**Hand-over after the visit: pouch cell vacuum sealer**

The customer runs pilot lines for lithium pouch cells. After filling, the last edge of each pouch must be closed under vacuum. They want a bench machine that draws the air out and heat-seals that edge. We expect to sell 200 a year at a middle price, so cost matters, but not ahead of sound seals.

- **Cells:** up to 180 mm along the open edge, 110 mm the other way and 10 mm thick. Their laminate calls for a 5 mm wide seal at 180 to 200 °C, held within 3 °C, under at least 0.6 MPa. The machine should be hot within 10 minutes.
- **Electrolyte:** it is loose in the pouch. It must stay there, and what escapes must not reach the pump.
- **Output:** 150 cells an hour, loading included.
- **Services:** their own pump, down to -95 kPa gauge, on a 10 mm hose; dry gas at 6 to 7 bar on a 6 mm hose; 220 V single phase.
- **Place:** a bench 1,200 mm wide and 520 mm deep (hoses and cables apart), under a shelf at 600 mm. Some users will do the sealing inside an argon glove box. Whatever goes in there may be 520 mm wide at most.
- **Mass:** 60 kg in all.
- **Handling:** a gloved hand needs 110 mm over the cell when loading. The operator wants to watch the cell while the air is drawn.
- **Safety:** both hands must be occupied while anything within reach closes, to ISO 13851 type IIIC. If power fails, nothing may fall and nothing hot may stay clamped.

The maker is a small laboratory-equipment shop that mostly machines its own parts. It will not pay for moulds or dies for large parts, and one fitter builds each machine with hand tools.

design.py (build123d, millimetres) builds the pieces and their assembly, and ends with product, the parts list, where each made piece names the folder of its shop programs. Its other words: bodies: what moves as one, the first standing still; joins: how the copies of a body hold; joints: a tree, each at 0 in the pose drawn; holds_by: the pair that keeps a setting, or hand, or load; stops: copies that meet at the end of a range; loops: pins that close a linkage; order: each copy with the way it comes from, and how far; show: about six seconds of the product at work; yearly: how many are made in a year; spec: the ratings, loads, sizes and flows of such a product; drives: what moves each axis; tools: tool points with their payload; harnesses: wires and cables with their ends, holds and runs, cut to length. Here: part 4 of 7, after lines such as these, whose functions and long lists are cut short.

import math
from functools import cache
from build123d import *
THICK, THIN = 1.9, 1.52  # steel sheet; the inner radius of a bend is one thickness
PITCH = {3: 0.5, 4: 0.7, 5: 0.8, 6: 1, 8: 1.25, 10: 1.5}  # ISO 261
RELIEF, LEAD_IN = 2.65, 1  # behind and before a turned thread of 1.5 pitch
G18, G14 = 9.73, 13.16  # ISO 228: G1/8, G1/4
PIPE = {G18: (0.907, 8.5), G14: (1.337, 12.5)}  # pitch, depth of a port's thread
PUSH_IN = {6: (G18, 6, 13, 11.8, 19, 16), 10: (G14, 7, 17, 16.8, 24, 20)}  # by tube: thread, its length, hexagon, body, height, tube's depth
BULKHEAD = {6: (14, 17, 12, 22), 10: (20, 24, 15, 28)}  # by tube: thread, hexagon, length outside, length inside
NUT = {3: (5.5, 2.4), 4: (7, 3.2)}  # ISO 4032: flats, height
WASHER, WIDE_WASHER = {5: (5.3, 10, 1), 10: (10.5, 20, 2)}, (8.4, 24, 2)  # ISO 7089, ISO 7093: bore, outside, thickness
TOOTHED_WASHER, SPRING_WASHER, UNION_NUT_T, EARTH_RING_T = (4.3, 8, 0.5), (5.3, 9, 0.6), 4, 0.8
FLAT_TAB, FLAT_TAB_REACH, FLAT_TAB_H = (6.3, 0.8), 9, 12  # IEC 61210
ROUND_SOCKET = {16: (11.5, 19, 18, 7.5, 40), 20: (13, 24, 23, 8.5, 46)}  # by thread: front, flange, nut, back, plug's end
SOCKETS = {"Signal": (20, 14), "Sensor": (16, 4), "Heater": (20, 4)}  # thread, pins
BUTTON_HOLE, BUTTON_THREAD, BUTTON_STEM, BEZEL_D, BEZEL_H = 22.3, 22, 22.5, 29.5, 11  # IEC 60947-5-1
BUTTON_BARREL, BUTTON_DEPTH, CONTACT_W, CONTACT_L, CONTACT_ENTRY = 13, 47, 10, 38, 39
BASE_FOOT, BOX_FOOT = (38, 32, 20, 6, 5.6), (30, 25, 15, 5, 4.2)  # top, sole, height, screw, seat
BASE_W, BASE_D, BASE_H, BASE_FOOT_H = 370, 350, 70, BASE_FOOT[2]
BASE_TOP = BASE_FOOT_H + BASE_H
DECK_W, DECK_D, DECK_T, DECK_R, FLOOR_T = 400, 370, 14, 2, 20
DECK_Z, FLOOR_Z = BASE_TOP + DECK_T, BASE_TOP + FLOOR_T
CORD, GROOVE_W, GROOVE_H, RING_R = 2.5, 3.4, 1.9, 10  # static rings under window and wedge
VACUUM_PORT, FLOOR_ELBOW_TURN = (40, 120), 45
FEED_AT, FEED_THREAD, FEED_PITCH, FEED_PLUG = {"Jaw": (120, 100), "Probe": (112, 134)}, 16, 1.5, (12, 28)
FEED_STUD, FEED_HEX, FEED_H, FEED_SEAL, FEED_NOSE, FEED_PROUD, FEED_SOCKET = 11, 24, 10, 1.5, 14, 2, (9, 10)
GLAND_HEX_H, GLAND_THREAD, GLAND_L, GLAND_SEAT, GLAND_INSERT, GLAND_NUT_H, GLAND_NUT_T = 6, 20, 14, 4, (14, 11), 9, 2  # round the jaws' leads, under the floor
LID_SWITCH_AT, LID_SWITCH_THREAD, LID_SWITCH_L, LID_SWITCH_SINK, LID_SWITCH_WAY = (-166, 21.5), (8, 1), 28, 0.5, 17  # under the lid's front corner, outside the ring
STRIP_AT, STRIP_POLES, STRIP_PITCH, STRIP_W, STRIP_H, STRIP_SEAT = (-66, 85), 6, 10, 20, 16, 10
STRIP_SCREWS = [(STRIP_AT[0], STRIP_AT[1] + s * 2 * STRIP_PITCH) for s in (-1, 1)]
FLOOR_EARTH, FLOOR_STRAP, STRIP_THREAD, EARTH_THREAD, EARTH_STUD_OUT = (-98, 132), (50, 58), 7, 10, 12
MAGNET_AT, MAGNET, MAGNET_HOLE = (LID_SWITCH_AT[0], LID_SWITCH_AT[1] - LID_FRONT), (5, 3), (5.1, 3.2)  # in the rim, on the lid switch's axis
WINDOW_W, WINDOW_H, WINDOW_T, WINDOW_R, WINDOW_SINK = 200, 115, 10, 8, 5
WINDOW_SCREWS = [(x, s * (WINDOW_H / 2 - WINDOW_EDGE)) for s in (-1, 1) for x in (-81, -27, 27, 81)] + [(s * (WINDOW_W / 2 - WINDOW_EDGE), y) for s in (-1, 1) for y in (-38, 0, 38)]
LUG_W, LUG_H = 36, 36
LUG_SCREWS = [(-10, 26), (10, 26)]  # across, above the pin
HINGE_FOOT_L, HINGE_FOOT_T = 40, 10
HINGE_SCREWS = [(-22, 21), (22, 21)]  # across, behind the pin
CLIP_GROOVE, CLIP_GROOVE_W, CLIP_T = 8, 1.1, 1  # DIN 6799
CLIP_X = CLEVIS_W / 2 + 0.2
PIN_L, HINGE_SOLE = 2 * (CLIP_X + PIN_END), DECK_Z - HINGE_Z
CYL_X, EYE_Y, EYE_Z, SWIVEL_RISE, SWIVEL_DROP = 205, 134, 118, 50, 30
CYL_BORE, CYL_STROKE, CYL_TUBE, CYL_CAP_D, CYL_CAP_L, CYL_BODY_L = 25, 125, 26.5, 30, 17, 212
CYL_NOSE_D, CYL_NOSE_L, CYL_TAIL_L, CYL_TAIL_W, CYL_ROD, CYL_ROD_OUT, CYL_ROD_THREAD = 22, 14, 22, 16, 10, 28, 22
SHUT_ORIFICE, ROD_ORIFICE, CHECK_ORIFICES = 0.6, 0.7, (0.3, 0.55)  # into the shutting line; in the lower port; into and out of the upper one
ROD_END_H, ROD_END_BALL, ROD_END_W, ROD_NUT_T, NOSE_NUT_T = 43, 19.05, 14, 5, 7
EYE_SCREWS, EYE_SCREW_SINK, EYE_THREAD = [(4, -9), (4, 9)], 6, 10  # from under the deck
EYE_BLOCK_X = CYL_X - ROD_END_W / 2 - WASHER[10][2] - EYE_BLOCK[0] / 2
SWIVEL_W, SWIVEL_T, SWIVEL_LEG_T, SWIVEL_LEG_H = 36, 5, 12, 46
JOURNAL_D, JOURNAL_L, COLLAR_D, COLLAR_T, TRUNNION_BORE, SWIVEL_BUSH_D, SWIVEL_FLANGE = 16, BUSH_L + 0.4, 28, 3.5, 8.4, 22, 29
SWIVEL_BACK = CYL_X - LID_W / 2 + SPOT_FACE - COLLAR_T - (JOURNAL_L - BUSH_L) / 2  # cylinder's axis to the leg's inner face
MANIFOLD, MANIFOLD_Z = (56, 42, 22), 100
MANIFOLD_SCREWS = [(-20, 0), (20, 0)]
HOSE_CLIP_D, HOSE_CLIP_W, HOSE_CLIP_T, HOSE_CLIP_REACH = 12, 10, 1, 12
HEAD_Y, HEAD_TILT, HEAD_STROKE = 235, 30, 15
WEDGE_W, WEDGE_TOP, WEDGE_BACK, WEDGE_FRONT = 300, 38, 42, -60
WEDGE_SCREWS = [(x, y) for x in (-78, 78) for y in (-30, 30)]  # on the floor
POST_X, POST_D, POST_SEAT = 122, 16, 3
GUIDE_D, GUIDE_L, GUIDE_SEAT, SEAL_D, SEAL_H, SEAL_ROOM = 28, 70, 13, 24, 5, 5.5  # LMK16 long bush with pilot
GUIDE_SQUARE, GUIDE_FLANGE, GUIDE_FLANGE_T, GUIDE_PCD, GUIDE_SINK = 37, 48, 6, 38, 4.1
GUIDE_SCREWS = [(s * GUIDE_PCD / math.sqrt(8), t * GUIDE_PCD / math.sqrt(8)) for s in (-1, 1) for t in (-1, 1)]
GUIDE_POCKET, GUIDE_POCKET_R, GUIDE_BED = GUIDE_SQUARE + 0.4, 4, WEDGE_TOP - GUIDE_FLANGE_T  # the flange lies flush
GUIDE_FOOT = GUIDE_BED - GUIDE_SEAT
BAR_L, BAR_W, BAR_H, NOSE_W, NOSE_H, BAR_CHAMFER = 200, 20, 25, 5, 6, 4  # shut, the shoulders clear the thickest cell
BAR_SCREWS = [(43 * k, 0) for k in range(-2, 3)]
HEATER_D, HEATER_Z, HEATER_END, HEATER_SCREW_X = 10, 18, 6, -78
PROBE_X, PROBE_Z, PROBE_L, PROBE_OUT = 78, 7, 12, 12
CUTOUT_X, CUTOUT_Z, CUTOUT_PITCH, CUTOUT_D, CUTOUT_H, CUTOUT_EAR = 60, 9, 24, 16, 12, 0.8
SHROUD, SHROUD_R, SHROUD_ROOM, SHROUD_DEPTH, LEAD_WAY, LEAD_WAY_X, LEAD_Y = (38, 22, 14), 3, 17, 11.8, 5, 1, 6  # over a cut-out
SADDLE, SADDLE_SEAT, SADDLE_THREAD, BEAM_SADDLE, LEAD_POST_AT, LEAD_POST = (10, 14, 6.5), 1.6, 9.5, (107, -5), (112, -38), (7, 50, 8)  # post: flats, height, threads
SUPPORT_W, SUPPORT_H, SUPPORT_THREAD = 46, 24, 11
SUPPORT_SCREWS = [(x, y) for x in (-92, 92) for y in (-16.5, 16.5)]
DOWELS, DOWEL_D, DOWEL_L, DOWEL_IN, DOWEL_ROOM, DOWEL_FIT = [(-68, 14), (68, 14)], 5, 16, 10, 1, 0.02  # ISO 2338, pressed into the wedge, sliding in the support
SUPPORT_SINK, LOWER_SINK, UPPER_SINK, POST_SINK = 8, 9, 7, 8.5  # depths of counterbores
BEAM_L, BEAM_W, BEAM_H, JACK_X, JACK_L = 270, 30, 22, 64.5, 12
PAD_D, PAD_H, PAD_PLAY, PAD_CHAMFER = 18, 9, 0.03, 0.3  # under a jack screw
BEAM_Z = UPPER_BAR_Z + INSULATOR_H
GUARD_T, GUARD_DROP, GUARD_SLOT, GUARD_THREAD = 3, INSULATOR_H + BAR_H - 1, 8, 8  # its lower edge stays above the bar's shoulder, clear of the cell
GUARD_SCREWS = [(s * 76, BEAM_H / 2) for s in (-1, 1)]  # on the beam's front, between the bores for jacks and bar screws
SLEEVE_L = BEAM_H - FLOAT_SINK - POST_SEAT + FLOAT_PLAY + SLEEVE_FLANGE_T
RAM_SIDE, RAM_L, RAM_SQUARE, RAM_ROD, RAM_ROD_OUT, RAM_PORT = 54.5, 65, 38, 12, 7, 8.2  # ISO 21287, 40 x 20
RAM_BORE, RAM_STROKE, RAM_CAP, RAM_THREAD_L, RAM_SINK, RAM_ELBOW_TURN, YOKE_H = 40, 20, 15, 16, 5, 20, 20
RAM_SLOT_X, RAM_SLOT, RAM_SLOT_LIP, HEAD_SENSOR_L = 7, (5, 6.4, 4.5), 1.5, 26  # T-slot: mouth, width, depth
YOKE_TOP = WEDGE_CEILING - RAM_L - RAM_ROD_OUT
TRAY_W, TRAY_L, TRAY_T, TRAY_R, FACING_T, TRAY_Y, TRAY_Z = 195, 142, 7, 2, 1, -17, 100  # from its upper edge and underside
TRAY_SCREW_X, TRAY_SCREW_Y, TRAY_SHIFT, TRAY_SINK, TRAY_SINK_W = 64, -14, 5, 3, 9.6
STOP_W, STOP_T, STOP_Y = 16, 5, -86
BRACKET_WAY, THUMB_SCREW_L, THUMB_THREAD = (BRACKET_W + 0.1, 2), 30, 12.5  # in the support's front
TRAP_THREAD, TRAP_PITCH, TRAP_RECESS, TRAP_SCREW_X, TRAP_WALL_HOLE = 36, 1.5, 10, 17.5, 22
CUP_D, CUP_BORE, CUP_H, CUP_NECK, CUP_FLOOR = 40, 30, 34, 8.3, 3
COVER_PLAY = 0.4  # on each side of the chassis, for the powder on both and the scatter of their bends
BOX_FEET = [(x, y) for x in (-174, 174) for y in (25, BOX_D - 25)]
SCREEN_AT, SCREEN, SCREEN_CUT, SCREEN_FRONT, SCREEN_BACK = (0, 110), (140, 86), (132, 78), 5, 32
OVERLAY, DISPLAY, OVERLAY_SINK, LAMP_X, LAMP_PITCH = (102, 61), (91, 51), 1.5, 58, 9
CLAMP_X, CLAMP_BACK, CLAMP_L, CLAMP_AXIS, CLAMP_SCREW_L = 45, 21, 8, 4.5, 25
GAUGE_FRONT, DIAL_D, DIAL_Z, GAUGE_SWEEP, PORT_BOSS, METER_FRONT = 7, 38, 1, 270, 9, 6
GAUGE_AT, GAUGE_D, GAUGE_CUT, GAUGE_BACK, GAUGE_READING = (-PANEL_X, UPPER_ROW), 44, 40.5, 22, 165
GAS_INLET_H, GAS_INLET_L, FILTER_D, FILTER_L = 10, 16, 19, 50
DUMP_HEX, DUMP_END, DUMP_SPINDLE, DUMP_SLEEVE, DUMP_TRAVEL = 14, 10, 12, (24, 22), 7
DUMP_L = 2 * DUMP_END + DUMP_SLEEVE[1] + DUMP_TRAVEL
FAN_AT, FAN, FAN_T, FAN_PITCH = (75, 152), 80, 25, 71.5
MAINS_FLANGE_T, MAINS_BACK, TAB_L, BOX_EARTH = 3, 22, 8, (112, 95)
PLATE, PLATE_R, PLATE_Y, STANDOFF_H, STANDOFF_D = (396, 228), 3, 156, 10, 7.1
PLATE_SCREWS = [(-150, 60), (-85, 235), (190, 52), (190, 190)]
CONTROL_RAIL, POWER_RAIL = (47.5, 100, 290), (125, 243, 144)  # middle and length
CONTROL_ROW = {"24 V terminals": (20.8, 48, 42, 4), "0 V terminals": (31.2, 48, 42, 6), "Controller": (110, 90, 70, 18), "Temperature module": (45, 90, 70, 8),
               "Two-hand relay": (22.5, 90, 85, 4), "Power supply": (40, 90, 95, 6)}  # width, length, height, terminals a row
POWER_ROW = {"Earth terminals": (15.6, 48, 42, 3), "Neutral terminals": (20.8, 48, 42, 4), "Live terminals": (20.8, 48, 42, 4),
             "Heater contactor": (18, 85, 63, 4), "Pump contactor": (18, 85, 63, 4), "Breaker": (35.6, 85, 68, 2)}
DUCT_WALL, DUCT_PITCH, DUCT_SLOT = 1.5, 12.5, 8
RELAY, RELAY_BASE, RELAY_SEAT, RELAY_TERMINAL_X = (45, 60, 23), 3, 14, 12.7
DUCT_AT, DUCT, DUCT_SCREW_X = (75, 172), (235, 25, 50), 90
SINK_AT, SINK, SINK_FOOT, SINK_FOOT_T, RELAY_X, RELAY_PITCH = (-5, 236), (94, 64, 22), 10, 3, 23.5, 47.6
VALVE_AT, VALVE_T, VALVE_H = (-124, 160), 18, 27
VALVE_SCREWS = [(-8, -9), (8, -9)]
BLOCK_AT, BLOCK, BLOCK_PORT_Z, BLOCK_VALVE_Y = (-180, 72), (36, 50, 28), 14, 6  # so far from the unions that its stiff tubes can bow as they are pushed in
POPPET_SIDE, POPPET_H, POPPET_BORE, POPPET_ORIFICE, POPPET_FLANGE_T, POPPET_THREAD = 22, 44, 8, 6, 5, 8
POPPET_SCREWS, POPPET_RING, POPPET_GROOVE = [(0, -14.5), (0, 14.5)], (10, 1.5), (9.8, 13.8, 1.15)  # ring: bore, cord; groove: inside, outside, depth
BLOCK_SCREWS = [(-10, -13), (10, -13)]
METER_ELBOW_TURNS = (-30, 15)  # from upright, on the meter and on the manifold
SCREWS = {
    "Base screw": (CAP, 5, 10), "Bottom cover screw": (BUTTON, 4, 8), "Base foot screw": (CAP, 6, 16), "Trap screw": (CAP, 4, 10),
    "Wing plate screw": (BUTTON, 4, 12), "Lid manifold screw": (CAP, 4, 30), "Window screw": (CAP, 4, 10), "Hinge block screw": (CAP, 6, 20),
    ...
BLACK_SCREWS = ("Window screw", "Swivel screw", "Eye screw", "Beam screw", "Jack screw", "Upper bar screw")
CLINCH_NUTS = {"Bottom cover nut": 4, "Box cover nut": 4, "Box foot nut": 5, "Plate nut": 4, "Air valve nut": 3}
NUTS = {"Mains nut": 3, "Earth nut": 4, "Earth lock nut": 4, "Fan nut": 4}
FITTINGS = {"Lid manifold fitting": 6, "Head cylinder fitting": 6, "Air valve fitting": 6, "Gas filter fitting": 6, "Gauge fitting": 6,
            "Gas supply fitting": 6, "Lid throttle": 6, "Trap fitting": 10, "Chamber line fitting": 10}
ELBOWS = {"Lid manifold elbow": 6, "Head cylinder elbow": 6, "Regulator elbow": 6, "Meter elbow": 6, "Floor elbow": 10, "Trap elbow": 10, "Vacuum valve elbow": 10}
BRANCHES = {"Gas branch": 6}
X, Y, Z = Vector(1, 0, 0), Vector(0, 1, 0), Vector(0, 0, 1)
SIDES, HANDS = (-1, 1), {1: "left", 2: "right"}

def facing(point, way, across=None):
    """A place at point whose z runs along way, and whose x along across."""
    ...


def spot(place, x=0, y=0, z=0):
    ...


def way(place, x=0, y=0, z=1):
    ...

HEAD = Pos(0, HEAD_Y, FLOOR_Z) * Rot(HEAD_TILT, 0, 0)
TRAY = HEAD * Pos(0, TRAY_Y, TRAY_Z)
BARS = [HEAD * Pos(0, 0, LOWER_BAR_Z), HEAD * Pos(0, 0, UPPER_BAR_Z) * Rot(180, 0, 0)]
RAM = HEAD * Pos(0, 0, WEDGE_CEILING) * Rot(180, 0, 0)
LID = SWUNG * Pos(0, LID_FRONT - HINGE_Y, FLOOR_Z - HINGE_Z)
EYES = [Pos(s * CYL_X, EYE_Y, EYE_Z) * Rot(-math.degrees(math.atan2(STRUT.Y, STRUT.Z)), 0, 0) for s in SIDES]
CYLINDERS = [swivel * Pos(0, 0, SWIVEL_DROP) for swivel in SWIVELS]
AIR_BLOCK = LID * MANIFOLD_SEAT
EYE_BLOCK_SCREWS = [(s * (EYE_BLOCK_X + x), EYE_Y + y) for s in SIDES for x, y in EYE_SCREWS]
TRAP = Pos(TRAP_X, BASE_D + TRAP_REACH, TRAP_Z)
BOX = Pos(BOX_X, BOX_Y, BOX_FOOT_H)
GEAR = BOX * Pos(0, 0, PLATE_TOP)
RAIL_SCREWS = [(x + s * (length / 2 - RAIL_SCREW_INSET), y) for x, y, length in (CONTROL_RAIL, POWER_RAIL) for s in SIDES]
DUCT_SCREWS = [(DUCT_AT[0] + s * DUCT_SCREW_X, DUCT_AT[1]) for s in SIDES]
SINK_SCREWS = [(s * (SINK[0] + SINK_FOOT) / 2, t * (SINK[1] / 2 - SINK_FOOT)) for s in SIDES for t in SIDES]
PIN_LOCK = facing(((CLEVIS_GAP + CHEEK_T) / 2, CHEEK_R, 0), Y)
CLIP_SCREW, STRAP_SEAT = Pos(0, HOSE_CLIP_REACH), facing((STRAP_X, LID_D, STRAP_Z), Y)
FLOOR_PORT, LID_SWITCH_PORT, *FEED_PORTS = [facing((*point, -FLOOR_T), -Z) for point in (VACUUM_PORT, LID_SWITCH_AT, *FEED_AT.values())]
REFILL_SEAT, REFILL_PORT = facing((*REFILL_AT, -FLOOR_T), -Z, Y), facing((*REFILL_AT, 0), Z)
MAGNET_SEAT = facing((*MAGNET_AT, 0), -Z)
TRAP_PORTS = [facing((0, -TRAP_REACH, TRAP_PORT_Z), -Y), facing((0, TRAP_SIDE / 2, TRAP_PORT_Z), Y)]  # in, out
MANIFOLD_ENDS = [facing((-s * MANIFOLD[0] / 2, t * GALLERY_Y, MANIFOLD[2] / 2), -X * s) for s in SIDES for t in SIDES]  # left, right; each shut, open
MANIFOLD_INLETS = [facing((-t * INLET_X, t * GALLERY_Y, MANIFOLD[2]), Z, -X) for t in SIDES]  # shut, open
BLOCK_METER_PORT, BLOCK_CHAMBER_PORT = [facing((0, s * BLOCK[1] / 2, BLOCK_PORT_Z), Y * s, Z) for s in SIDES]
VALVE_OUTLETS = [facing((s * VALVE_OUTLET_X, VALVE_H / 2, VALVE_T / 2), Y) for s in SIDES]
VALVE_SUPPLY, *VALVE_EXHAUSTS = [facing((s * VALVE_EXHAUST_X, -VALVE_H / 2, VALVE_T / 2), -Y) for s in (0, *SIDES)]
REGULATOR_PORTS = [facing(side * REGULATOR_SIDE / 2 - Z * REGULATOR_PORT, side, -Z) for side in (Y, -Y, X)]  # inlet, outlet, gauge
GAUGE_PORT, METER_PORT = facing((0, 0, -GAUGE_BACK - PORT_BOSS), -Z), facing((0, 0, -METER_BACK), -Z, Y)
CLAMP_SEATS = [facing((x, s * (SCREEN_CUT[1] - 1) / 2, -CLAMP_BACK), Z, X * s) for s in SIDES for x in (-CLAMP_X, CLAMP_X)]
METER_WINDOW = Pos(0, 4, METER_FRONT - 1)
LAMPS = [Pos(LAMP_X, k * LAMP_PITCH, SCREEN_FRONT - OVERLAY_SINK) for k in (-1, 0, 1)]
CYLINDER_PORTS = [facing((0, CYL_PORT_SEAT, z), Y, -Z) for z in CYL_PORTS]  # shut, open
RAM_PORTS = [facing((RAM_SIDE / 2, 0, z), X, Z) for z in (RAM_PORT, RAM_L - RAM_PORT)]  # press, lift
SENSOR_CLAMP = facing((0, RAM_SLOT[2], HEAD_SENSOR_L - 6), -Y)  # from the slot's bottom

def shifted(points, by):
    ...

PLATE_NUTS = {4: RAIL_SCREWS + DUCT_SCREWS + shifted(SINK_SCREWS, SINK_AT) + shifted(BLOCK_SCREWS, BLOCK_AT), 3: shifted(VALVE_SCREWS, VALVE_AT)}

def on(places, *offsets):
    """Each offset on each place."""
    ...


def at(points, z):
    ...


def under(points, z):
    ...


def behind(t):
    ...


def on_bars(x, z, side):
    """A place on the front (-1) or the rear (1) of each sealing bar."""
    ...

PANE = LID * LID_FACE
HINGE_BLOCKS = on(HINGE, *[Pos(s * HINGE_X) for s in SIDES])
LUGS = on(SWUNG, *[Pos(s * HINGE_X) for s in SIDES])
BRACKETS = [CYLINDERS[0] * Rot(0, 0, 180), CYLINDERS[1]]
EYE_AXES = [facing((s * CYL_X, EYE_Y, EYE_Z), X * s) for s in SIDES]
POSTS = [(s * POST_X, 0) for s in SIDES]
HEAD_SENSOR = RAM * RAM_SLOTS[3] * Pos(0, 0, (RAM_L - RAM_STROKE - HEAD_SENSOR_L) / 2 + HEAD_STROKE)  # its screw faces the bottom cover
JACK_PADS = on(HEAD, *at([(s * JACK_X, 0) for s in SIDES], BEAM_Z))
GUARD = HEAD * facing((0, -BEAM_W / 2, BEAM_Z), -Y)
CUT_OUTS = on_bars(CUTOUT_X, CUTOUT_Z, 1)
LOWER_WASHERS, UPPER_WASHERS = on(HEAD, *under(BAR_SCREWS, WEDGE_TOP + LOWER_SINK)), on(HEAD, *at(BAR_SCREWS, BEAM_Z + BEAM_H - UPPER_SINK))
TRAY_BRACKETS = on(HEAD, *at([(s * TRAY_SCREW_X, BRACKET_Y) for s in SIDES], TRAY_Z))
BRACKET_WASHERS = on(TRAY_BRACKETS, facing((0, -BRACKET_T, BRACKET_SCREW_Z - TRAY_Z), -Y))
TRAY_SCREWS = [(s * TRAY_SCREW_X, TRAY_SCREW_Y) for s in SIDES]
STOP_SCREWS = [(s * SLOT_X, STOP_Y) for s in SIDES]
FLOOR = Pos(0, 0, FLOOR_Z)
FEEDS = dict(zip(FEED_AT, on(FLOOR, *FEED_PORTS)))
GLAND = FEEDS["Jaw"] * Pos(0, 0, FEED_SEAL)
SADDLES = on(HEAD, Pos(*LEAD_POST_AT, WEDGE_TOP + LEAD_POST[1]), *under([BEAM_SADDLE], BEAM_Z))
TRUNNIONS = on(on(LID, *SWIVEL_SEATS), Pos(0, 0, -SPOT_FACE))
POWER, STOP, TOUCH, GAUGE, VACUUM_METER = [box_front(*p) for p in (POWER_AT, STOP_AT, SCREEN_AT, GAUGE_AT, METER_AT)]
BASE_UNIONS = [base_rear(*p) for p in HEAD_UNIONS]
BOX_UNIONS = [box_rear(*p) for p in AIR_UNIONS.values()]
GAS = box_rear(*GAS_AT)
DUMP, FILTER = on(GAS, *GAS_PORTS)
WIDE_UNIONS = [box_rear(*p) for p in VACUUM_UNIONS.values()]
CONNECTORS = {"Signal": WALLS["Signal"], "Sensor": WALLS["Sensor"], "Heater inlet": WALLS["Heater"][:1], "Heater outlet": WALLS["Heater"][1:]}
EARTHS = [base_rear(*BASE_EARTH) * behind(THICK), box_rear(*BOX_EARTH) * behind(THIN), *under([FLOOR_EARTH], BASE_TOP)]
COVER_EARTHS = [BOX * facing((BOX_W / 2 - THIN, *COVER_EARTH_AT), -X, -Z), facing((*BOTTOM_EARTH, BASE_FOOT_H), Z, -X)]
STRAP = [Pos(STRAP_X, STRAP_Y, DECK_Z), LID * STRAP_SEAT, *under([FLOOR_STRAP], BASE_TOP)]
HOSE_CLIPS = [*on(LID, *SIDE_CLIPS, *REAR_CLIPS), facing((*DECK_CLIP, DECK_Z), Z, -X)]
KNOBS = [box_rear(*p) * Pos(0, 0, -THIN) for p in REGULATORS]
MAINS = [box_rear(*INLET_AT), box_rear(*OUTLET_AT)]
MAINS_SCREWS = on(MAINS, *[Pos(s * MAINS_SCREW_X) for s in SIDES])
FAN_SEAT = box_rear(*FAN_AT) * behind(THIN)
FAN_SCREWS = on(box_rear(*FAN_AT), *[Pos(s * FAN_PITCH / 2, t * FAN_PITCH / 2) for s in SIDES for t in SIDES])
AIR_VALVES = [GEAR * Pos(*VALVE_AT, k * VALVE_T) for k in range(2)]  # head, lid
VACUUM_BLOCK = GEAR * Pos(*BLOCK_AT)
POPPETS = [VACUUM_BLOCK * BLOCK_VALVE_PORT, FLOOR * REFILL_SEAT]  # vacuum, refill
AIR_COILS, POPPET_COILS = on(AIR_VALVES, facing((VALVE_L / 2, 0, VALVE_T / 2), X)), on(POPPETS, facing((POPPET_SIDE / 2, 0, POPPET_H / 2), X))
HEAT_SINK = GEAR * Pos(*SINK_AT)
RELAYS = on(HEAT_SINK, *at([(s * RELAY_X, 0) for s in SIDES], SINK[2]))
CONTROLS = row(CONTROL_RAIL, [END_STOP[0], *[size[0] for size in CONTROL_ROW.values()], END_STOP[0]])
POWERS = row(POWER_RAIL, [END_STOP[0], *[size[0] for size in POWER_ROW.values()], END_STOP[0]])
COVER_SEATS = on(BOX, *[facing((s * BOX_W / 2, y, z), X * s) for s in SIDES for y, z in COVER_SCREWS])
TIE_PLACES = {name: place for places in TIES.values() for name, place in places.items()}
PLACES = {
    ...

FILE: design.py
    "Feedthrough seal": list(FEEDS.values()),
    "Probe feedthrough": [FEEDS["Probe"] * Pos(0, 0, FEED_SEAL)],
    "Probe plug": [FEEDS["Probe"] * behind(FLOOR_T + FEED_PROUD)],
    "Jaw gland": [GLAND],
    "Jaw gland insert": [GLAND * Pos(0, 0, GLAND_SEAT)],
    "Jaw gland nut": [GLAND * Pos(0, 0, GLAND_SEAT + GLAND_INSERT[1])],
    "Jaw gland boot": [FEEDS["Jaw"] * behind(FLOOR_T + FEED_PROUD)],
    "Refill valve": POPPETS[1:],
    "Refill valve coil": POPPET_COILS[1:],
    "Refill strainer": [POPPETS[1] * Pos(0, 0, POPPET_H)],
    "Refill diffuser": [FLOOR * REFILL_PORT],
    "Terminal strip": under([STRIP_AT], BASE_TOP),
    "Terminal strip screw": under(STRIP_SCREWS, BASE_TOP - STRIP_SEAT),
    "Floor earth stud": [EARTHS[2] * Pos(0, 0, EARTH_STUD_OUT)],
    "Lid switch": under([LID_SWITCH_AT], FLOOR_Z - LID_SWITCH_SINK),
    "Lid switch nut": [FLOOR * LID_SWITCH_PORT],
    # Lid
    "Lid": [LID],
    "Lid manifold": [AIR_BLOCK],
    "Lid manifold screw": on(AIR_BLOCK, *at(MANIFOLD_SCREWS, MANIFOLD[2])),
    "Hose clip": HOSE_CLIPS,
    "Hose clip screw": on(HOSE_CLIPS, CLIP_SCREW * Pos(0, 0, 2 * HOSE_CLIP_T)),
    "Strap washer": STRAP,
    "Strap screw": on(STRAP, Pos(0, 0, TOOTHED_WASHER[2] + EARTH_RING_T)),
    "Lid magnet": [LID * MAGNET_SEAT * Pos(0, 0, -MAGNET_HOLE[1])],
    "Window": [PANE],
    "Window ring": [PANE * Pos(0, 0, CORD / 2 - GROOVE_H)],
    "Window screw": on(PANE, *at(WINDOW_SCREWS, WINDOW_T - WINDOW_SINK)),
    "Hinge block": HINGE_BLOCKS,
    "Hinge block screw": on(HINGE_BLOCKS, *at(HINGE_SCREWS, HINGE_SOLE + HINGE_FOOT_T)),
    "Hinge lug": LUGS,
    "Hinge lug screw": on(LUGS, *[facing((x, 0, z), Y) for x, z in LUG_SCREWS]),
    "Hinge bush": on(LUGS, *[facing(X * s * LUG_W / 2, X * s) for s in SIDES]),
    "Hinge pin": [block * facing((0, 0, 0), X * s) for block, s in zip(HINGE_BLOCKS, SIDES)],
    "Hinge pin screw": on(HINGE_BLOCKS, PIN_LOCK),
    "Hinge clip": on(HINGE_BLOCKS, *[facing(X * s * (CLIP_X + 0.05), X * s, -Y) for s in SIDES]),
    # Lid drive
    "Swivel bracket": BRACKETS,
    "Swivel bush": on(BRACKETS, facing((SWIVEL_LEG_T - SWIVEL_BACK, 0, -SWIVEL_DROP), X)),
    "Trunnion": TRUNNIONS,
    "Swivel washer": on(TRUNNIONS, Pos(0, 0, COLLAR_T + JOURNAL_L)),
    "Swivel screw": on(TRUNNIONS, Pos(0, 0, COLLAR_T + JOURNAL_L + WIDE_WASHER[2])),
    "Lid cylinder": CYLINDERS,
    "Lid cylinder rod": on(CYLINDERS, Pos(0, 0, -CYL_ROD_OUT - CYL_STROKE)),
    "Nose nut": on(CYLINDERS, behind(SWIVEL_T) * Rot(0, 0, 30)),
    "Rod nut": on(EYES, Pos(0, 0, ROD_END_H)),
    "Rod end": EYES,
    "Rod end ball": EYE_AXES,
    "Eye washer": on(EYE_AXES, behind(ROD_END_W / 2)),
    "Eye screw": on(EYE_AXES, Pos(0, 0, ROD_END_W / 2)),
    "Eye block": [facing((s * EYE_BLOCK_X, EYE_Y, DECK_Z), Z, X * s) for s in SIDES],
    "Eye block screw": under(EYE_BLOCK_SCREWS, BASE_TOP + EYE_SCREW_SINK),
    # Sealing head; of two like copies on the bars, the first is the lower
    "Wedge block": [HEAD],
    "Wedge ring": [Pos(0, HEAD_Y, FLOOR_Z - GROOVE_H + CORD / 2)],
    "Wedge screw": under(shifted(WEDGE_SCREWS, (0, HEAD_Y)), BASE_TOP),
    "Post seal": on(HEAD, *at(POSTS, GUIDE_FOOT - SEAL_ROOM)),
    "Ball bush": on(HEAD, *at(POSTS, GUIDE_FOOT)),
    "Ball bush screw": on(on(HEAD, *at(POSTS, GUIDE_BED)), *at(GUIDE_SCREWS, GUIDE_FLANGE_T - GUIDE_SINK)),
    "Wiper ring": on(HEAD, *at(POSTS, GUIDE_FOOT + GUIDE_L)),
    "Guide post": on(HEAD, *at(POSTS, YOKE_TOP - POST_SEAT)),
    "Beam": [HEAD * Pos(0, 0, BEAM_Z)],
    "Beam sleeve": on(HEAD, Pos(*POSTS[0], BEAM_Z + POST_SEAT)),
    "Beam screw": on(HEAD, Pos(*POSTS[0], BEAM_Z + POST_SEAT + SLEEVE_L), Pos(*POSTS[1], BEAM_Z + BEAM_H - POST_SINK)),
    "Jack pad": JACK_PADS,
    "Jack screw": on(JACK_PADS, Pos(0, 0, PAD_H + JACK_L)),
    "Bar guard": [GUARD],
    "Bar guard screw": on(GUARD, *at(GUARD_SCREWS, GUARD_T)),
    "Yoke": [HEAD * Pos(0, 0, YOKE_TOP)],

    "Yoke screw": on(HEAD, *under([*POSTS, (0, 0)], YOKE_TOP - YOKE_H + POST_SINK)),
    "Head cylinder": [RAM],
    "Head cylinder rod": [RAM],
    "Head cylinder screw": on(RAM, *at([(s * RAM_SQUARE / 2, t * RAM_SQUARE / 2) for s in SIDES for t in SIDES], RAM_L - RAM_SINK)),
    "Head sensor": [HEAD_SENSOR],
    "Head sensor screw": [HEAD_SENSOR * SENSOR_CLAMP * Pos(0, 0, SCREWS["Head sensor screw"][2])],
    "Dowel": on(HEAD, *at(DOWELS, WEDGE_TOP - DOWEL_IN)),
    "Bar support": [HEAD * Pos(0, 0, WEDGE_TOP)],
    "Bar support screw": on(HEAD, *at(SUPPORT_SCREWS, WEDGE_TOP + SUPPORT_H - SUPPORT_SINK)),
    "Lower bar": BARS[:1],
    "Upper bar": BARS[1:],
    "Insulator": BARS,
    "Bar washer": LOWER_WASHERS + UPPER_WASHERS,
    "Lower bar screw": on(LOWER_WASHERS, Pos(0, 0, SPRING_WASHER[2])),
    "Upper bar screw": on(UPPER_WASHERS, Pos(0, 0, SPRING_WASHER[2])),
    "Heater": on(BARS, facing((BAR_L / 2, 0, HEATER_Z), X)),
    "Heater screw": on_bars(HEATER_SCREW_X, HEATER_Z, -1),
    "Thermocouple": on_bars(PROBE_X, PROBE_Z, -1),
    "Cut-out": CUT_OUTS,
    "Cut-out shroud": on(CUT_OUTS, Pos(0, 0, CUTOUT_EAR)),
    "Cut-out screw": on(CUT_OUTS, *at([(s * CUTOUT_PITCH / 2, 0) for s in SIDES], CUTOUT_EAR + SHROUD[2])),
    "Lead post": on(HEAD, Pos(*LEAD_POST_AT, WEDGE_TOP)),
    "Tie saddle": SADDLES,
    "Saddle screw": on(SADDLES, Pos(0, 0, SADDLE_SEAT)),
    # Tray
    "Tray": [TRAY],
    "Tray facing": [TRAY * Pos(0, 0, TRAY_T)],
    "Tray screw": on(TRAY, *at(TRAY_SCREWS, TRAY_T - TRAY_SINK)),
    "Tray bracket": TRAY_BRACKETS,
    "Bracket washer": BRACKET_WASHERS,
    "Bracket screw": on(BRACKET_WASHERS, Pos(0, 0, WASHER[5][2])),
    "Cell stop": [TRAY * Pos(0, STOP_Y, TRAY_T + FACING_T)],
    "Cell stop nut": on(TRAY, *at(STOP_SCREWS, 0)),
    "Wing screw": on(TRAY, *at(STOP_SCREWS, TRAY_T + FACING_T + STOP_T)),
    # Control box
    "Chassis": [BOX],
    "Box cover": [BOX],
    "Box cover screw": COVER_SEATS,
    "Box cover nut": on(COVER_SEATS, behind(2 * THIN + COVER_PLAY)),
    "Box foot": on(BOX, *at(BOX_FEET, 0)),
    "Box foot nut": on(BOX, *at(BOX_FEET, THIN)),
    "Box foot screw": on(BOX, *under(BOX_FEET, -BOX_FOOT[4])),
    # Front panel
    "Touch panel": [TOUCH],
    "Touch panel mask": [TOUCH * Pos(0, 0, SCREEN_FRONT - OVERLAY_SINK)],
    "Touch panel display": [TOUCH * Pos(0, 0, SCREEN_FRONT - OVERLAY_SINK)],
    "Touch panel lens": on(TOUCH, *LAMPS),
    "Touch panel clamp": on(TOUCH, *CLAMP_SEATS),
    "Touch panel screw": on(on(TOUCH, *CLAMP_SEATS), Pos(0, CLAMP_AXIS, CLAMP_BACK) * behind(THIN + CLAMP_SCREW_L)),
    "Gauge": [GAUGE],
    "Gauge dial": [GAUGE * Pos(0, 0, DIAL_Z)],
    "Gauge pointer": [GAUGE * Pos(0, 0, DIAL_Z) * Rot(0, 0, 90 + GAUGE_SWEEP / 2 - GAUGE_READING)],
    "Gauge glass": [GAUGE * Pos(0, 0, GAUGE_FRONT - 2)],
    "Gauge bracket": [GAUGE],
    "Vacuum meter": [VACUUM_METER],
    "Vacuum meter display": [VACUUM_METER * METER_WINDOW],
    "Vacuum meter clip": [VACUUM_METER * behind(THIN)],
    "Power button": [POWER],
    "Power button cap": [POWER],
    "Power button nut": [POWER * behind(THIN)],
    "Power button contacts": [POWER],
    "Emergency stop": [STOP],
    "Emergency stop cap": [STOP],
    "Emergency stop nut": [STOP * behind(THIN)],
    "Emergency stop contacts": [STOP * Rot(0, 0, 90)],
    # Rear panels; of two like copies, the first is on the sealing unit
    "Mains inlet": MAINS[:1],
    "Pump outlet": MAINS[1:],
    "Mains screw": on(MAINS_SCREWS, Pos(0, 0, MAINS_FLANGE_T)),
    "Mains nut": on(MAINS_SCREWS, behind(THIN)),
    "Earth stud": [EARTHS[0] * Pos(0, 0, -THICK), *on([EARTHS[1], *COVER_EARTHS], Pos(0, 0, -THIN))],
    "Earth washer": EARTHS + COVER_EARTHS,
    "Earth tab": on(COVER_EARTHS, Pos(0, 0, TOOTHED_WASHER[2])),
    "Earth nut": on(EARTHS + on(COVER_EARTHS, Pos(0, 0, FLAT_TAB[1])), Pos(0, 0, TOOTHED_WASHER[2])),
    "Earth lock nut": on(EARTHS, Pos(0, 0, TOOTHED_WASHER[2] + NUT[4][1] + 2 * EARTH_RING_T)),
    "Fan": [FAN_SEAT],
    "Fan rotor": [FAN_SEAT],
    "Fan screw": FAN_SCREWS,
    "Fan nut": on(FAN_SCREWS, behind(THIN + FAN_T)),
    "Regulator": KNOBS,
    "Regulator knob": KNOBS,
    "Regulator nut": on(KNOBS, Pos(0, 0, THIN)),
    "Port plug": [KNOBS[1] * REGULATOR_PORTS[2]],
    "Air union": BASE_UNIONS + BOX_UNIONS,
    "Air union nut": on(BASE_UNIONS, behind(THICK)) + on(BOX_UNIONS, behind(THIN)),
    "Gas inlet": [GAS],
    "Gas inlet nut": [GAS * behind(THIN)],
    "Dump valve": [DUMP],
    "Dump valve sleeve": [DUMP * Pos(0, 0, DUMP_END)],
    "Gas filter": [FILTER],
    "Vacuum union": WIDE_UNIONS,
    "Vacuum union nut": on(WIDE_UNIONS, behind(THIN)),
    **{f"{kind} socket": [wall * Pos(0, 0, -t) for wall, t in walls] for kind, walls in CONNECTORS.items()},
    **{f"{kind} socket nut": [wall for wall, t in walls] for kind, walls in CONNECTORS.items()},
    **{f"{kind} plug": [wall * Pos(0, 0, -t) for wall, t in walls] for kind, walls in CONNECTORS.items()},
    # Mounting plate
    "Standoff": on(BOX, *at(PLATE_SCREWS, 0)),
    "Mounting plate": [BOX * Pos(0, 0, STANDOFF_H)],
    "Plate nut": on(BOX, *under(PLATE_NUTS[4], STANDOFF_H)),
    "Air valve nut": on(BOX, *under(PLATE_NUTS[3], STANDOFF_H)),
    "Mounting plate screw": on(GEAR, *at(PLATE_SCREWS, 0)),
    "Control rail": [GEAR * Pos(*CONTROL_RAIL[:2])],
    "Power rail": [GEAR * Pos(*POWER_RAIL[:2])],
    "Rail screw": on(GEAR, *at(RAIL_SCREWS, 1)),
    "End stop": [CONTROLS[0], POWERS[0], CONTROLS[-1], POWERS[-1]],
    **{name: [place] for name, place in zip(CONTROL_ROW, CONTROLS[1:])},
    **{name: [place] for name, place in zip(POWER_ROW, POWERS[1:])},
    "Duct": [GEAR * Pos(*DUCT_AT)],
    "Duct cover": [GEAR * Pos(*DUCT_AT, DUCT[2])],
    "Duct screw": on(GEAR, *at(DUCT_SCREWS, DUCT_WALL)),
    "Heat sink": [HEAT_SINK],
    "Heat sink screw": on(HEAT_SINK, *at(SINK_SCREWS, SINK_FOOT_T)),
    "Solid state relay": RELAYS,
    "Relay screw": on(RELAYS, *at([(0, s * RELAY_PITCH / 2) for s in SIDES], RELAY_BASE)),
    "Air valve": AIR_VALVES[:1],
    "Air valve coil": AIR_COILS[:1],
    "Lid valve": AIR_VALVES[1:],
    "Lid valve coils": AIR_COILS[1:],
    "Air valve screw": on(AIR_VALVES[1], *at(VALVE_SCREWS, VALVE_T)),
    "Silencer": on(AIR_VALVES[0], *VALVE_EXHAUSTS),
    "Lid silencer": on(AIR_VALVES[1], *VALVE_EXHAUSTS),
    "Vacuum manifold": [VACUUM_BLOCK],
    "Vacuum manifold screw": on(VACUUM_BLOCK, *at(BLOCK_SCREWS, BLOCK[2])),
    "Vacuum valve": POPPETS[:1],
    "Vacuum valve coil": POPPET_COILS[:1],
    "Vacuum valve ring": on(POPPETS, Pos(0, 0, POPPET_GROOVE[2] - POPPET_RING[1] / 2)),
    "Vacuum valve screw": on(POPPETS, *at(POPPET_SCREWS, POPPET_FLANGE_T)),
    # Push-in fittings
    "Lid cylinder tee": on(CYLINDERS, CYLINDER_PORTS[0]),
    "Lid check valve": on(CYLINDERS, CYLINDER_PORTS[1]),
    "Lid manifold elbow": on(AIR_BLOCK, *MANIFOLD_INLETS),
    "Lid manifold fitting": on(AIR_BLOCK, *MANIFOLD_ENDS),
    "Head cylinder elbow": [RAM * RAM_PORTS[0] * Rot(0, 0, RAM_ELBOW_TURN)],
    "Head cylinder fitting": [RAM * RAM_PORTS[1]],
    "Floor elbow": [FLOOR * FLOOR_PORT * Rot(0, 0, -FLOOR_ELBOW_TURN)],
    "Trap fitting": [TRAP * TRAP_PORTS[0]],
    "Trap elbow": [TRAP * TRAP_PORTS[1]],
    "Air valve fitting": on(AIR_VALVES[0], VALVE_SUPPLY, *VALVE_OUTLETS) + on(AIR_VALVES[1], VALVE_SUPPLY, VALVE_OUTLETS[1]),
    "Lid throttle": on(AIR_VALVES[1], VALVE_OUTLETS[0]),
    "Gas supply fitting": [DUMP * Pos(0, 0, DUMP_L)],
    "Gas filter fitting": [FILTER * Pos(0, 0, FILTER_L)],
    "Gas branch": [KNOBS[0] * REGULATOR_PORTS[0]],
    "Regulator elbow": on(KNOBS[0], *REGULATOR_PORTS[1:]) + on(KNOBS[1], *REGULATOR_PORTS[:2]),
    "Gauge fitting": [GAUGE * GAUGE_PORT],
    "Meter elbow": [seat * Rot(0, 0, turn) for seat, turn in zip((VACUUM_METER * METER_PORT, VACUUM_BLOCK * BLOCK_METER_PORT), METER_ELBOW_TURNS)],
    "Chamber line fitting": [VACUUM_BLOCK * BLOCK_CHAMBER_PORT],
    "Vacuum valve elbow": [POPPETS[0] * Pos(0, 0, POPPET_H)],
}


def copies(*names):
    return [f"{name}-{n + 1}" for name in names for n in range(len(PLACES[name]))]


def copy_no(number, *names):
    return [f"{name}-{number}" for name in names]


def mounts(*names):
    return [f"Tie mount-{list(TIE_PLACES).index(name) + 1}" for name in names]


def place_of(copy):
    name, number = copy.rsplit("-", 1)
    return PLACES[name][int(number) - 1]


def made(material, finish, *names, **more):
    return {name: {"folder": name.lower().replace(" ", "_").replace("-", "_"), "material": material, "finish": finish, **more} for name in names}


def unit(bought, material, finish, grams, *threads):
    return {"bought": bought, "material": material, "finish": finish, "grams": grams, **({"threads": list(threads)} if threads else {})}


def male(d, pitch, z0, z1, place=Pos()):
    return {"male": True, "d": d, "pitch": pitch, "from": spot(place, z=z0), "to": spot(place, z=z1)}


def female(d, pitch, z0, z1, place=Pos()):
    return {**male(d, pitch, z0, z1, place), "male": False}


def ports(places, thread=G18, depth=None):
    return [female(thread, PIPE[thread][0], 0, -(depth or PIPE[thread][1]), place) for place in places]


def push_in(form, tube, grams, material="brass"):
    thread, stud = PUSH_IN[tube][:2]
    finish = material if material != "brass" else "nickel" if form.startswith("straight") else "light grey plastic"
    bought = f"push-in fitting, {form}, {'G1/8' if thread == G18 else 'G1/4'} with sealing ring, for {tube} mm tube, vacuum to 10 bar"
    return unit(bought, material, finish, grams, male(thread, PIPE[thread][0], 0, -stud))


def push_button(name, bought, bezel, colour):
    return {name: unit(bought, "pa66", bezel, 14, male(BUTTON_THREAD, 1.5, -0.5, -BUTTON_BARREL)),
            f"{name} cap": unit(bought, "pc", colour, 8),
            f"{name} nut": unit(bought, "pa66", "grey plastic", 3, female(BUTTON_THREAD, 1.5, 0, 5)),
            f"{name} contacts": unit(bought, "pa66", "grey plastic", 28)}


def round_connector(kind):
    thread, pins = SOCKETS[kind]
    front, rating = ROUND_SOCKET[thread][0], "125 V 3 A"
    socket = f"round panel socket GX{thread}-{pins}, solder cups, {rating}"
    return {f"{kind} socket": unit(socket, "zinc alloy, nickel plated", "nickel", thread - 4, male(thread, 1, 0, front)),
            f"{kind} socket nut": unit(socket, "brass, nickel plated", "nickel", thread / 4 - 2.6, female(thread, 1, 0, 2)),
            f"{kind} plug": unit(f"round cable plug GX{thread}-{pins} with cable clamp, {rating}", "zinc alloy, nickel plated", "nickel", 2 * thread - 6, female(thread, 1, 4.5, front))}


def power_connector(kind, on_panel, on_cable):
    thread = SOCKETS["Heater"][0]
    front, rating = ROUND_SOCKET[thread][0], "3 poles and leading earth, insulating shell, 250 V 10 A"
    socket = f"round panel connector for a hole of {thread}, {on_panel}, solder cups, {rating}"
    return {f"{kind} socket": unit(socket, "PA6-GF30 V0", "black plastic", 10, male(thread, 1, 0, front)),
            f"{kind} socket nut": unit(socket, "PA6-GF30 V0", "black plastic", 0.5, female(thread, 1, 0, 2)),
            f"{kind} plug": unit(f"round cable connector with cable clamp, {on_cable}, {rating}", "PA6-GF30 V0", "black plastic", 22, female(thread, 1, 4.5, front))}


def connector(kind, part, number):
    """A connector's copy on the sealing unit (1) or on the control box (2)."""
    return f"Heater {('inlet', 'outlet')[number - 1]} {part}-1" if kind == "Heater" else f"{kind} {part}-{number}"


def fit(travel, *names, along=Z, then=()):
    """Steps that bring in copies, or all copies of a piece, each along an axis of its own; then: further moves outward."""
    steps = []
    for name in names:
        ways = {}
        for copy in copies(name) if name in PLACES else [name]:
            ways.setdefault(tuple(way(place_of(copy), *along)), []).append(copy)
        steps += [bring(together, direction, travel, *then) for direction, together in ways.items()]
    return steps


def bring(names, direction, travel, *then):
    if then:
        return {"put": names, "path": [list(move) for move in (Vector(direction) * travel, *then)]}
    return {"put": names, "from": list(direction), "travel": travel}


def aside(group, first, *steps):
    return {"group": group, "steps": [{"put": first}, *steps]}


def joined(name, host, how):
    """Shares the copies of a piece out evenly among the copies of its host."""
    guests, hosts = copies(name), copies(host)
    return [[guest, hosts[k * len(hosts) // len(guests)], how] for k, guest in enumerate(guests)]


def bar_steps(n):
    return [*fit(BAR_L + 5, f"Heater-{n}"), *fit(15, *copy_no(n, "Heater screw", "Thermocouple")), *fit(10, f"Insulator-{n}", along=-Z)]


def strut_steps(n):
    side, up = X * SIDES[n - 1], way(CYLINDERS[n - 1])
    return [aside(f"swivel {n}", [f"Swivel bracket-{n}"], *fit(55, f"Swivel bush-{n}")), *fit(5, f"Trunnion-{n}"), bring([f"@swivel {n}"], side, 20),
            *fit(40, *copy_no(n, "Swivel washer", "Swivel screw")),
            bring([f"Nose nut-{n}"], side, 40), bring(copy_no(n, "Lid cylinder", "Lid cylinder rod"), up, 185), *fit(30, f"Rod nut-{n}", along=-Z),
            bring(copy_no(n, "Rod end", "Rod end ball"), -Vector(up), 25)]


def regulator_steps(n, *fittings):
    return [aside(f"regulator {n}", copy_no(n, "Regulator", "Regulator knob"), *fit(10, *fittings)), bring([f"@regulator {n}"], -Y, 40), *fit(40, f"Regulator nut-{n}")]


def start_button_steps(n):
    name, way_in = "Start button", -Z * BASE_H
    return [bring(copy_no(n, name, f"{name} cap"), way(place_of(f"{name}-{n}")), 20), *fit(55, f"{name} nut-{n}", then=[way_in]),
            *fit(45, f"{name} contacts-{n}", along=-Z, then=[way_in])]


def panel_button_steps(name, contacts_from):
    return [bring(copies(name, f"{name} cap"), -Y, 20), *fit(15, f"{name} nut"), bring(copies(f"{name} contacts"), contacts_from, 30)]


def button_joint(joint, copy, travel):
    place = place_of(copy)
    return {"name": joint, "type": "slide", "on": "frame", "moves": joint, "at": spot(place, z=BEZEL_H), "axis": way(place, z=-1), "range": [0, travel]}


BLUE, GREY = "#12237d paint", "#b9b7ae paint"
LID_CYLINDER = "round stainless air cylinder, bore 25, stroke 125, nose M22x1.5, double acting, rubber end cushions, 295 N at 6 bar"
HEAD_CYLINDER = "compact air cylinder ISO 21287, bore 40, stroke 20, double acting, 754 N at 6 bar"
ROD_END = "female rod end M10x1.25 for ISO cylinders, bore 10, 14 kN"
TOUCH_PANEL = "touch panel 4.3 inch wide format, cut-out 132 x 78, RS-485 port, 24 V 4 W"
PRESSURE_GAUGE = "panel pressure gauge 40 with front ring and bracket, 0 to 10 bar, rear port G1/8"
VACUUM_SWITCH = "digital vacuum meter, 0 to -101 kPa, two switch outputs, 24 V 1 W, with panel adapter"
FAN_UNIT = "fan 80 x 25, 24 V 2 W"
REGULATOR = "miniature pressure regulator G1/8, 0.5 to 8 bar, relieving, with strainer, locking knob and panel nut"
AIR_VALVE = "solenoid valve 5/2, G1/8, spring return, 24 V DC 3 W, flying leads"
LID_VALVE = "solenoid valve 5/3, G1/8, spring centred, exhaust centre, both pilots at one end, 24 V DC 3 W, flying leads"
VACUUM_VALVE, REFILL_VALVE = [f"direct-acting flanged solenoid valve 2/2 for vacuum, G1/4, orifice 6, normally {rest}, EPDM seat, 24 V DC 6 W, flying leads" for rest in ("closed", "open")]
AIR_UNION, VACUUM_UNION = [f"push-in bulkhead union for {tube} mm tube, vacuum to 10 bar" for tube in BULKHEAD]
GAS_INLET = "bulkhead socket, G1/8 female at both ends, 10 bar"
DUMP_VALVE = "hand slide valve 3/2, G1/8 female to male, venting, 10 bar"
PROBE_FEEDTHROUGH = "vacuum-tight push-pull feedthrough M16x1.5, 4 solid socket contacts of type K alloys, sealed in epoxy, with tails and its crimp plug"
JAW_GLAND = "vacuum-tight compression gland M16x1.5 for 10 insulated wires of 1.3, each in its own hole of the insert, with bend boot"
WIRING_DUCT = "slotted wiring duct 25 x 50 with cover"
LID_CLIP_COPIES = copies("Hose clip")[:-1] + copies("Hose clip screw")[:-1]
LOWER_WASHER_COPIES, UPPER_WASHER_COPIES = copies("Bar washer")[:len(BAR_SCREWS)], copies("Bar washer")[len(BAR_SCREWS):]
ALONG_POSTS, UP_TRAY = Vector(way(HEAD)), Vector(way(HEAD, *Y))

PIECES = {
    **made("steel DC01", BLUE, "Base housing", "Bottom cover", "Chassis", "Box cover"),
    **made("aluminium 6061-T6", "aluminium", "Hinge block", "Hinge lug", "Eye block", "Swivel bracket", "Wedge block", "Beam", "Bar support", "Tray", "Cell stop",
           "Tray bracket"),
    **made("aluminium 6061-T6", "aluminium", "Lid manifold", threads=ports(MANIFOLD_ENDS + MANIFOLD_INLETS)),
    **made("aluminium 6061-T6", "aluminium", "Vacuum manifold", threads=ports([BLOCK_METER_PORT]) + ports([BLOCK_CHAMBER_PORT], G14)),
    **made("aluminium 6061-T6", "aluminium", "Floor plate", threads=[*[female(FEED_THREAD, FEED_PITCH, 0, -FEED_STUD - 1, place) for place in FEED_PORTS], *ports([FLOOR_PORT], G14),
                                                                     female(*LID_SWITCH_THREAD, 0, -FLOOR_T, LID_SWITCH_PORT)]),
    **made("aluminium 6061-T6", "aluminium", "Trap head", threads=[female(TRAP_THREAD, TRAP_PITCH, 0, TRAP_RECESS - RELIEF), *ports(TRAP_PORTS, G14)]),
    **made("stainless steel 304", "stainless steel", "Trap cup", threads=[male(TRAP_THREAD, TRAP_PITCH, RELIEF, CUP_NECK)]),
    **made("rubber EPDM", "black rubber", "Trap gasket"),
    **made("silicone", "black rubber", "Wiper ring"),
    **made("aluminium A356", GREY, "Lid"),
    **made("acrylic", "clear", "Window"),
    **made("stainless steel 303", "stainless steel", "Hinge pin", "Cell stop nut", "Trunnion", "Beam sleeve", "Dip tube"),
    **made("hardened shaft steel", "chrome", "Guide post"),
    **made("alloy steel 42CrMo4", "blackened steel", "Jack pad"),  # quenched and tempered as sold
    **made("mild steel S235", "zinc steel", "Yoke"),
    **made("mild steel S235", BLUE, "Foot gusset", "Wing"),
    **made("brass C360", "brass", "Lower bar", "Upper bar"),
    **made("mica sheet", "#3a3a38 plastic", "Insulator", "Bar guard"),  # rigid phlogopite plate, good for 700 C
    **made("ceramic steatite", "#e6e0d2 plastic", "Cut-out shroud"),
    **made("phenolic laminate", "black plastic", "Tray facing"),
    **made("galvanised steel DX51D", "zinc steel", "Mounting plate"),
    **made("aluminium 6063-T6", "aluminium", "Heat sink"),
    **{name: {"bought": f"{standard} M{d}x{length}", "finish": finish} for name, (standard, d, length) in SCREWS.items()
       for finish in ["blackened steel" if name in BLACK_SCREWS else "stainless steel"]},
    **{name: {"bought": f"CLINCH M{d}"} for name, d in CLINCH_NUTS.items()},
    **{name: {"bought": f"ISO4032 M{d}"} for name, d in NUTS.items()},
    "Rod nut": {"bought": "ISO4035 M10x1.25"},
    "Lid switch nut": {"bought": "ISO4035 M8x1"},
    "Lid magnet": {"bought": f"MAGNET {MAGNET[0]}x{MAGNET[1]}"},
    "Vacuum valve ring": {"bought": f"ORING {POPPET_RING[0]}x{POPPET_RING[1]}", "material": "rubber EPDM"},
    "Eye washer": {"bought": "ISO7089 M10"},
    "Swivel washer": unit("wide washer ISO 7093 for M8, 8.4 x 24 x 2, 300 HV", "steel", "blackened steel", 6),
    "Bracket washer": {"bought": "ISO7089 M5"},
    "Hinge clip": {"bought": f"DIN6799 {CLIP_GROOVE}"},
    "Dowel": {"bought": f"ISO2338 {DOWEL_D}x{DOWEL_L}"},
    "Standoff": {"bought": f"STANDOFF M4x{STANDOFF_H}"},
    "Earth stud": {"bought": "STUD M4x16"},
    **{name: unit("toothed lock washer DIN 6798 M4", "spring steel", "zinc steel", 0.13) for name in ("Earth washer", "Strap washer")},
    "Bar washer": unit("serrated conical spring washer M5, 5.3 x 9 x 0.6", "spring steel", "blackened steel", 0.2),  # dished until its screw flattens it
    "Bracket screw": unit(f"knurled thumb screw DIN 464 M5x{THUMB_SCREW_L}", "stainless steel", "stainless steel", 18, male(5, PITCH[5], 0, -THUMB_SCREW_L)),
    "Lead post": unit(f"hexagon spacer M4, male to female, {LEAD_POST[1]} long", "stainless steel", "stainless steel", 16,
                      male(4, PITCH[4], 0, -LEAD_POST[2]), female(4, PITCH[4], LEAD_POST[1], LEAD_POST[1] - LEAD_POST[2])),
    "Tie saddle": unit("screw-on cable tie saddle for M4 with its tie, PEEK, 240 C", "PEEK", "white plastic", 0.8),
    "Wing screw": unit("wing screw M4x16, light form, wings 17.6 x 8.6", "stainless steel", "stainless steel", 3.5, male(4, PITCH[4], 0, -16)),
    "Base foot": unit("screw-on rubber foot 38 x 20 with steel washer", "rubber", "black rubber", 22),
    "Box foot": unit("screw-on rubber foot 30 x 15 with steel washer", "rubber", "black rubber", 10),
    "Hinge bush": unit("flanged sintered bronze bush 10 x 16 x 15, oil-soaked", "sintered bronze", "bronze", 16),
    "Swivel bush": unit("flanged solid bronze bush 16 x 22 x 15 with graphite plugs", "bronze", "bronze", 28),
    "Ball bush": unit("linear ball bush, long, 16 x 28 x 70, square flange with pilot, sealed", "bearing steel", "steel", 190),
    "Post seal": unit("rod seal 16 x 24 x 5, FKM", "rubber FKM", "black rubber", 2),
    "Chamber ring": unit("endless O-ring, red silicone 50 Shore A, cord 6, 1175 long", "silicone", "#a8321e rubber", 28),
    "Window ring": unit("endless O-ring, silicone, cord 2.5, 500 long", "silicone", "grey rubber", 3),
    "Wedge ring": unit("endless O-ring, EPDM, cord 2.5, 710 long", "rubber EPDM", "black rubber", 4),
    "Feedthrough seal": unit("bonded seal M16, 16.7 x 24 x 1.5, EPDM lip", "stainless steel", "stainless steel", 2),
    "Probe feedthrough": unit(PROBE_FEEDTHROUGH, "stainless steel", "stainless steel", 50, male(FEED_THREAD, FEED_PITCH, -RELIEF, -FEED_STUD)),
    "Probe plug": unit(PROBE_FEEDTHROUGH, "PEEK", "white plastic", 6),
    "Jaw gland": unit(JAW_GLAND, "stainless steel", "stainless steel", 48, male(FEED_THREAD, FEED_PITCH, -RELIEF, -FEED_STUD), male(GLAND_THREAD, FEED_PITCH, GLAND_HEX_H, GLAND_L)),
    "Jaw gland insert": unit(JAW_GLAND, "rubber EPDM", "black rubber", 2),
    "Jaw gland nut": unit(JAW_GLAND, "stainless steel", "stainless steel", 17, female(GLAND_THREAD, FEED_PITCH, GLAND_NUT_T - GLAND_NUT_H, 0)),
    "Jaw gland boot": unit(JAW_GLAND, "silicone", "#f2f2ee rubber", 2),
    "Lid cylinder": unit(LID_CYLINDER, "stainless steel 304 and aluminium", "stainless steel", 235, male(CYL_NOSE_D, 1.5, 0, -CYL_NOSE_L), *ports(CYLINDER_PORTS, depth=7)),
    "Lid cylinder rod": unit(LID_CYLINDER, "stainless steel", "chrome", 155, male(CYL_ROD, 1.25, 0, -CYL_ROD_THREAD)),
    "Nose nut": unit("cylinder mounting nut M22x1.5", "zinc steel", "zinc steel", 14, female(CYL_NOSE_D, 1.5, 0, NOSE_NUT_T)),
    "Rod end": unit(ROD_END, "zinc steel", "zinc steel", 55, female(CYL_ROD, 1.25, ROD_END_H, ROD_END_H - 20)),
    "Rod end ball": unit(ROD_END, "bearing steel", "chrome", 17),
    "Head cylinder": unit(HEAD_CYLINDER, "aluminium", "aluminium", 370, *ports(RAM_PORTS)),
    "Head cylinder rod": unit(HEAD_CYLINDER, "stainless steel", "chrome", 70, female(8, PITCH[8], RAM_L + RAM_ROD_OUT, RAM_L + RAM_ROD_OUT - RAM_THREAD_L)),
    "Heater": unit("cartridge heater 10 x 200, 220 V 300 W, gas-tight potted head, right-angle PTFE leads and earth lead", "stainless steel", "stainless steel", 75),
    "Thermocouple": unit("screw-in thermocouple type K, M6, 400 C, with lead", "stainless steel", "stainless steel", 8, male(6, PITCH[6], 0, -PROBE_L)),
    "Cut-out": unit("hermetic ceramic thermal cut-out, opens at 280 C, 250 V 10 A, with welded and potted PTFE leads", "ceramic steatite", "white", 6),
    "Lid switch": unit(f"magnetic guard switch M8 x {LID_SWITCH_L}, two NO reed contacts 24 V 0.5 A, on within 3 mm, off beyond 7, with lead", "stainless steel", "stainless steel", 10,
                       male(*LID_SWITCH_THREAD, 0, LID_SWITCH_L)),
    "Head sensor": unit("magnetic cylinder sensor for T-slot, PNP 24 V, with lead", "PA6", "black plastic", 1, female(3, PITCH[3], 0, RAM_SLOT[2], SENSOR_CLAMP)),
    "Terminal strip": unit(f"screw terminal strip, {STRIP_POLES} poles, 4 mm2, 400 V 24 A", "PA6 V0", "white plastic", 16),
    **{name: push_in("straight", tube, 2 * tube) for name, tube in FITTINGS.items()},
    "Lid throttle": push_in(f"straight, with a one-way orifice of {SHUT_ORIFICE}, free toward its thread", FITTINGS["Lid throttle"], 12),  # keeps the shutting lid slow when its cylinders start empty
    **{name: push_in("swivel elbow", tube, 3 * tube - 4) for name, tube in ELBOWS.items()},
    **{name: push_in("twin swivel elbow", tube, 3 * tube) for name, tube in BRANCHES.items()},
    "Floor elbow": push_in("swivel elbow, EPDM seals", ELBOWS["Floor elbow"], 45, "stainless steel"),  # these two are wetted by electrolyte
    "Trap fitting": push_in("straight, EPDM seals", FITTINGS["Trap fitting"], 24, "stainless steel"),
    "Lid cylinder tee": push_in(f"swivel branch tee, with a fixed orifice of {ROD_ORIFICE} in its stud", 6, 16),
    "Lid check valve": unit(f"swivel pilot-operated check valve G1/8, line and pilot for 6 mm tube, throttled {CHECK_ORIFICES[0]} in and {CHECK_ORIFICES[1]} out, release button, 10 bar",
                            "brass", "light grey plastic", 32, male(G18, PIPE[G18][0], 0, -6)),
    "Hose clip": unit(f"P-clip {HOSE_CLIP_D} for an M4 screw", "PA6", "light grey plastic", 0.8),
    "Earth tab": unit("angled flat tab 6.3 x 0.8 with an M4 eye", "brass", "nickel", 1),

    "Tie mount": unit("self-adhesive cable tie mount 19 x 19", "PA6", "white plastic", 1),
    "Air union": unit(AIR_UNION, "brass", "nickel", 24, male(BULKHEAD[6][0], 1, 0, 2.5 - BULKHEAD[6][3])),
